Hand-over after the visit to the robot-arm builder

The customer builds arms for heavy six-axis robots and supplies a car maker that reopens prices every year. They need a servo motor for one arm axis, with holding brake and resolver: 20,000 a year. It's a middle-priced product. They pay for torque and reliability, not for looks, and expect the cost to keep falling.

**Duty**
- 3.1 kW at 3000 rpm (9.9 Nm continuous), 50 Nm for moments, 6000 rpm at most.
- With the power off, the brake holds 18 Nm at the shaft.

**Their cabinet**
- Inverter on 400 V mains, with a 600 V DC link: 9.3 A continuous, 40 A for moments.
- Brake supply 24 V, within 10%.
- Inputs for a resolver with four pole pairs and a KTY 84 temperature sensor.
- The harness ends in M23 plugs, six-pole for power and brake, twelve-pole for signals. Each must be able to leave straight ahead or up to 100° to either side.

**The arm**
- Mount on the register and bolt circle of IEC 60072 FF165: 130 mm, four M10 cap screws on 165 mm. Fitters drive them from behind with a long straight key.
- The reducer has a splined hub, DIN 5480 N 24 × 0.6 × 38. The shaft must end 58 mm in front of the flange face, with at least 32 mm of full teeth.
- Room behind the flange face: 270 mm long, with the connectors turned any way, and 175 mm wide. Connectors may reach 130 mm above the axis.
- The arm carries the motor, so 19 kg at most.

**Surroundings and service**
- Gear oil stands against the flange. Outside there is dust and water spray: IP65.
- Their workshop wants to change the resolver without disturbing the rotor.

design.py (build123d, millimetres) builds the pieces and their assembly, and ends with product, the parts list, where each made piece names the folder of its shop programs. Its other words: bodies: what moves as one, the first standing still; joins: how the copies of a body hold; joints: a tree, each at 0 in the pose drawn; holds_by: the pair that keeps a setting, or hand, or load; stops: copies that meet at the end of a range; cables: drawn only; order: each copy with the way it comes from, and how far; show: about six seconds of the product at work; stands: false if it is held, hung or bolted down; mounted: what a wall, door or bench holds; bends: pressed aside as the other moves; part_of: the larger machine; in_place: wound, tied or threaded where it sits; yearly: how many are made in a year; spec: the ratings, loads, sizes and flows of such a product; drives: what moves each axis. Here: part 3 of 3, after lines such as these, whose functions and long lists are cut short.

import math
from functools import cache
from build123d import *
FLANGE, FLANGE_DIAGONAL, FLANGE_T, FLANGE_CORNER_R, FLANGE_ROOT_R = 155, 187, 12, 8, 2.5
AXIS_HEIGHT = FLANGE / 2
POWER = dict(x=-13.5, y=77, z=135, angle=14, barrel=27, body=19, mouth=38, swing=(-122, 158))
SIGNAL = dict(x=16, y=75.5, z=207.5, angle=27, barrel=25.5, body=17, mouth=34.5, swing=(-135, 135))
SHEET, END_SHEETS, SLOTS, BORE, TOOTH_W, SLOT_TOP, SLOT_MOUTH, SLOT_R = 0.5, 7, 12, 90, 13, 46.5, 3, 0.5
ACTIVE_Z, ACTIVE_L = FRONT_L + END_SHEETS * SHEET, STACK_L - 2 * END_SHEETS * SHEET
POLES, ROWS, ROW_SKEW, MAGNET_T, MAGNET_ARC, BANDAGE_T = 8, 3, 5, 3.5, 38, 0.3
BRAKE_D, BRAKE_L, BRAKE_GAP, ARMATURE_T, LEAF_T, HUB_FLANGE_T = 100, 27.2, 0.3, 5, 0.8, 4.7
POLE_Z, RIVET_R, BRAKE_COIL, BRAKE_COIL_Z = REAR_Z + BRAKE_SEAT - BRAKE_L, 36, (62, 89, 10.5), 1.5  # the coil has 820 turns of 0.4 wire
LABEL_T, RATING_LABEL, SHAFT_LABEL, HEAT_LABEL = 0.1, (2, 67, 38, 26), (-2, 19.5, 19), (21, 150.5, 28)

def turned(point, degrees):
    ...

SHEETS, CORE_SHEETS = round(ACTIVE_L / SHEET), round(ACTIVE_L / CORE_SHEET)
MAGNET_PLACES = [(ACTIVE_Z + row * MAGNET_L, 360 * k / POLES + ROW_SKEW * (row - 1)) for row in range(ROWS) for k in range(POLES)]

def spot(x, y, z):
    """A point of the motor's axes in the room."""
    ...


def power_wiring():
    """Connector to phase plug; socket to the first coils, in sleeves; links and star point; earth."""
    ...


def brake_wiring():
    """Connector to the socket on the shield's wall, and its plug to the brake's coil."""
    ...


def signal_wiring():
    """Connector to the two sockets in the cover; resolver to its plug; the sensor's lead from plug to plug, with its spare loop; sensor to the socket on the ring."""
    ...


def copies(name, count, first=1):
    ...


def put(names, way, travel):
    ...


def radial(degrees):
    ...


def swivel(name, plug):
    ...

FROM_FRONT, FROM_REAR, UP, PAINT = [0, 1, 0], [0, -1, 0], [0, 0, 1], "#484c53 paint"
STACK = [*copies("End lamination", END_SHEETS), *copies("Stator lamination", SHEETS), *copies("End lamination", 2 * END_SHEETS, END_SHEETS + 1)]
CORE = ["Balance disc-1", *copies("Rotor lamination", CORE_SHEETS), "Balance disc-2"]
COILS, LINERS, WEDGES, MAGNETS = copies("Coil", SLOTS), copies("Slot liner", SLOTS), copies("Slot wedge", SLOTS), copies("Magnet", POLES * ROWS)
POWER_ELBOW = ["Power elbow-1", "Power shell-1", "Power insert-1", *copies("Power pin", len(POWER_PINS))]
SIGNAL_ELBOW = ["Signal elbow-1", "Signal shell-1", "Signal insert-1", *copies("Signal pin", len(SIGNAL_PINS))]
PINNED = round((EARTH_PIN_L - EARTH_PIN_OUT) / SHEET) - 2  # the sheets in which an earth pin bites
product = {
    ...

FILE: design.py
    "joins": [
        *[[a, b, "glue"] for a, b in zip(STACK, STACK[1:])],
        # Protective earth: lug, rear shield, two pins, the sheets that both pairs pass, the other two pins, front shield; the tie screws lie in parallel
        *[[name, other, "press"] for name in copies("Earth pin", 2) for other in ("Rear shield-1", *STACK[-PINNED:])],
        *[[name, other, "press"] for name in copies("Earth pin", 4, 3) for other in ("Front shield-1", *STACK[:PINNED])],
        # Flange sealant, also round the tie holes; the tie screws carry the load, and the joints can be parted
        ["Front shield-1", STACK[0], "glue"], ["Rear shield-1", STACK[-1], "glue"],
        # Impregnating resin binds formers, liners, wedges and coils to the whole stack; one neighbour is named for each
        ["Coil former-1", "Stator lamination-1", "glue"], ["Coil former-2", f"Stator lamination-{SHEETS}", "glue"],
        *[[name, "Coil former-1", "glue"] for name in (*LINERS, *COILS)], *[[wedge, liner, "glue"] for wedge, liner in zip(WEDGES, LINERS)],
        ["Temperature sensor-1", "Coil-1", "glue"], ["Connection ring-1", "Coil former-2", "glue"],
        *[[name, "Connection ring-1", "glue"] for name in ("Star point-1", "Phase socket-1", "Sensor socket-1")],
        ["Brake socket-1", "Rear shield-1", "glue"], *[[name, "Sensor cover-1", "glue"] for name in ("Sensor socket-2", "Resolver socket-1")],
        *[[name, "Shaft-1", "press"] for name in (*CORE, "Brake hub-1", "Front bearing inner ring-1", "Rear bearing inner ring-1")],
        # Magnets, bandage and rating label are bonded to all that they lie on; one piece is named for each
        *[[name, f"Rotor lamination-{round((k // POLES + 0.5) * CORE_SHEETS / ROWS)}", "glue"] for k, name in enumerate(MAGNETS)],
        ["Bandage-1", "Magnet-1", "glue"], ["Shaft seal-1", "Front shield-1", "press"], ["Cap-1", "Signal shell-1", "press"],
        *[[name, "Rear shield-1", "press"] for name in ("Power grommet-1", "Sensor lead grommet-1")], ["Lead clip-1", "Rear shield-1", "glue"],
        *[[name, "Sensor cover-1", "press"] for name in ("Signal grommet-1", "Sensor lead grommet-2")],
        ["Rating label-1", f"Stator lamination-{round((RATING_LABEL[1] - ACTIVE_Z) / SHEET)}", "glue"], ["Shaft label-1", "Front shield-1", "glue"], ["Heat label-1", "Rear shield-1", "glue"],
        # Thread locker, which a key can break; the retainer's screws take 1 Nm, the clamps' 0.4 Nm
        ["End screw-1", "Shaft-1", "glue"], *[[name, "Brake inner pole-1", "glue"] for name in copies("Brake screw", 3)],
        *[[name, "Rear shield-1", "glue"] for name in copies("Retainer screw", 3)], *[[name, "Sensor cover-1", "glue"] for name in copies("Clamp screw", 3)],
    ],
    "joints": [
        {"name": "shaft", "type": "hinge", "on": "frame", "moves": "rotor", "at": [0, 0, AXIS_HEIGHT], "axis": FROM_FRONT},
        # Drawn released. What moves it is the brake's own magnet, which pulls it onto the poles when the 24 V drop, and its leaf spring
        {"name": "brake", "type": "slide", "on": "rotor", "moves": "armature", "at": list(spot(0, 0, POLE_Z)), "axis": FROM_REAR, "range": [0, BRAKE_GAP], "holds_by": "load"},
        swivel("Power", POWER),
        swivel("Signal", SIGNAL),
    ],
    "stops": [
        {"joint": "brake", "at": BRAKE_GAP, "between": ["Brake armature-1", "Brake outer pole-1"]},
        {"joint": "brake", "at": 0, "between": ["Brake armature-1", "Brake leaf spring-1"]},
        *[{"joint": f"{name.lower()} swivel", "at": limit - plug["angle"], "between": [f"{name} elbow-1", f"{name} base-1"]} for name, plug in (("Power", POWER), ("Signal", SIGNAL)) for limit in plug["swing"]],
    ],
    "bends": [["Brake leaf spring-1", "Brake armature-1"]],
    "drives": [{"joint": "shaft", "by": ["Coil-1", "Magnet-1"], "rated": 9.9, "peak": 50, "speed": 36000, "brake": True}],
    # Supply, sensing and stop circuit are in the robot's cabinet, and end at the two connectors:
    #   U, V, W     inverter on a 600 V link, 9.3 A rated, 40 A for moments: three power pins, 1.5 mm2, phase plug, four coils in series each, star point
    #   earth       power pin, 1.5 mm2, lug on the rear shield, earth pins through the stack to the front shield
    #   24 V, 0.9 A brake output, which a stop drops together with the torque: two power pins, 0.5 mm2 insulated for 600 V, brake plug, brake coil
    #   7 V, 8 kHz  resolver converter, 50 mA: six signal pins (excitation, sine, cosine), 0.14 mm2, resolver plug, resolver windings
    #   2 mA        temperature input: two signal pins, 0.14 mm2, plug in the cover, double-insulated lead, plug on the connection ring, KTY 84 on a coil at the star point
    # The cabinet has the fuses and the brake's varistor; its inverter limits the current and trips on the KTY 84. Only U, V and W carry mains voltage
    "cables": [*power_wiring(), *brake_wiring(), *signal_wiring()],
    "order": [
        {"group": "stator", "steps": [
            # The stack is built on a mandrel to its height, within 0.25, by a sheet more or less. Each quarter of it is turned by 90 degrees against
            # the strip's crown, and it is baked between flat plates
            {"put": STACK[:1]}, *[put(name, FROM_REAR, 5) for name in STACK[1:]],
            put(copies("Earth pin", 2), FROM_REAR, 50), put(copies("Earth pin", 4, 3), FROM_FRONT, 50),
            put("Coil former-1", FROM_FRONT, 20), put("Coil former-2", FROM_REAR, 20), put(LINERS, FROM_REAR, 95),
            *[{"put": [name], "in_place": "wound"} for name in COILS],
            put(WEDGES, FROM_REAR, 100), put("Temperature sensor-1", FROM_REAR, 10),
            # Each coil's end is laid along its groove and fused to the next coil's start; the impregnating resin sets them there
            put("Connection ring-1", FROM_REAR, 10), put(["Star point-1", "Phase socket-1", "Sensor socket-1"], FROM_REAR, 20)]},
        {"group": "rear", "steps": [
            {"put": ["Rear shield-1"]}, put("Earth lug-1", FROM_FRONT, 50), put("Earth washer-1", FROM_FRONT, 50), put("Earth screw-1", FROM_FRONT, 60),
            # While the shield is open and empty, the sensor's lead is laid through floor and clip, and earth and brake leads out through the connector's opening
            put("Lead clip-1", FROM_FRONT, 50), put("Sensor lead grommet-1", FROM_REAR, 15), put("Brake socket-1", FROM_FRONT, 50),
            put(["Brake inner pole-1", "Brake outer pole-1", "Brake magnet-1", "Brake bobbin-1", "Brake coil-1"], FROM_FRONT, 65), put(copies("Brake screw", 3), FROM_REAR, 40),
            put("Brake plug-1", FROM_FRONT, 45)]},

        {"group": "rotor", "steps": [
            {"put": ["Shaft-1"]}, *[put(name, FROM_REAR, 185) for name in CORE],
            *[put(name, radial(angle), 15) for name, (_, angle) in zip(MAGNETS, MAGNET_PLACES)],
            {"put": ["Bandage-1"], "in_place": "wound"}, put("Key-1", UP, 40),
            put(["Brake hub-1", "Brake leaf spring-1", "Brake armature-1"], FROM_REAR, 95), put("Brake shim-1", FROM_REAR, 70), put("Circlip-1", FROM_REAR, 70),
            put(["Front bearing inner ring-1", "Front bearing outer ring-1"], FROM_FRONT, 90),
            # The shaft stands with its nose's end face on the press's anvil, and the fixture centres the shield by its spigot. With the brake released, the shield's
            # weight lays the poles on the armature, and a depth gauge in the open well reads the shaft's shoulder against the bearing's seat. The gap shim is
            # that reading, plus the gap, plus the bearing's 0.06 of play under preload
            put("@rear", FROM_REAR, 115), put("Gap shim-1", FROM_REAR, 55),
            # A sleeve presses on the inner ring only. The outer ring slides in its bore, and the retainer draws the shield up to it
            put(["Rear bearing inner ring-1", "Rear bearing outer ring-1"], FROM_REAR, 55),
            put("Bearing retainer-1", FROM_REAR, 40), put(copies("Retainer screw", 3), FROM_REAR, 25),
            put("Tab washer-1", FROM_REAR, 40), put("Bearing nut-1", FROM_REAR, 40)]},
        # The spring shim, 0.1 to 1, is chosen by the measured lengths of stack and shields
        {"put": ["Front shield-1"]}, put("Spring shim-1", FROM_REAR, 35), put("Wave spring-1", FROM_REAR, 35), put("@stator", FROM_REAR, 20),
        # A fixture guides the rotor in between its two centres, and the shield is pushed onto the pins by its own rear face.
        # The sensor's lead is plugged in with the shield 60 off, and is drawn back as it closes
        put("Sensor plug-1", FROM_REAR, 15), put("@rotor", FROM_REAR, 205), put(copies("Tie screw", 4), FROM_REAR, 205), put("Shaft seal-1", FROM_FRONT, 70),
        put("Cover O-ring-1", FROM_REAR, 30), put("Sensor cover-1", FROM_REAR, 35), put(copies("Cover screw", 4), FROM_REAR, 45),
        put(["Resolver stator-1", "Resolver winding-1", "Resolver winding-2", "Resolver rotor-1"], FROM_REAR, 35), put("End washer-1", FROM_REAR, 10), put("End screw-1", FROM_REAR, 20),
        put(copies("Resolver clamp", 3), FROM_REAR, 25), put(copies("Clamp screw", 3), FROM_REAR, 30),
        put(["Sensor lead grommet-2", "Sensor socket-2", "Resolver socket-1"], FROM_REAR, 35), put(["Sensor plug-2", "Resolver plug-1"], FROM_REAR, 30),
        # The phase plug is pushed straight in through the connector's opening. Grommet and base are slid down its leads, and what is spare stays in the elbow
        put("Phase plug-1", UP, 25), put(["Power grommet-1", "Signal grommet-1"], UP, 10), put(copies("Connector O-ring", 2), UP, 10),
        # Each connector comes whole: its elbow is swung aside for each screw, and its contacts go in through its rear cover
        put(["Power base-1", "Signal base-1"], UP, 20), put(copies("Connector screw", 8), UP, 25),
        put(POWER_ELBOW, UP, 20), put(SIGNAL_ELBOW, UP, 20),
        put("Lid gasket-1", FROM_REAR, 10), put("Lid-1", FROM_REAR, 10), put(copies("Lid screw", 4), FROM_REAR, 20),
        put(["Rating label-1", "Shaft label-1", "Heat label-1"], UP, 5), put("Cap-1", [*turned((0, 1), SIGNAL["angle"]), 0], 19),
    ],
    "show": [{"move": {"power swivel": -60, "signal swivel": 70}, "seconds": 1}, {"move": {"shaft": 720}, "seconds": 2}, {"move": {"shaft": 0}, "seconds": 2},
             {"move": {"brake": BRAKE_GAP}, "seconds": 0.3}, {"move": {"brake": 0, "power swivel": 0, "signal swivel": 0}, "seconds": 1}],
    "stands": False, "mounted": ["Front shield-1"], "part_of": "industrial robot",
    "spec": {"grams": 16500, "volts": 400, "watts": 3100, "ip": 65, "size": [FLANGE, None, None], "mates": [["Front shield-1", "PCD 165"]],
             "loads": [{"joint": "shaft", "newton_metres": 50}]},
}
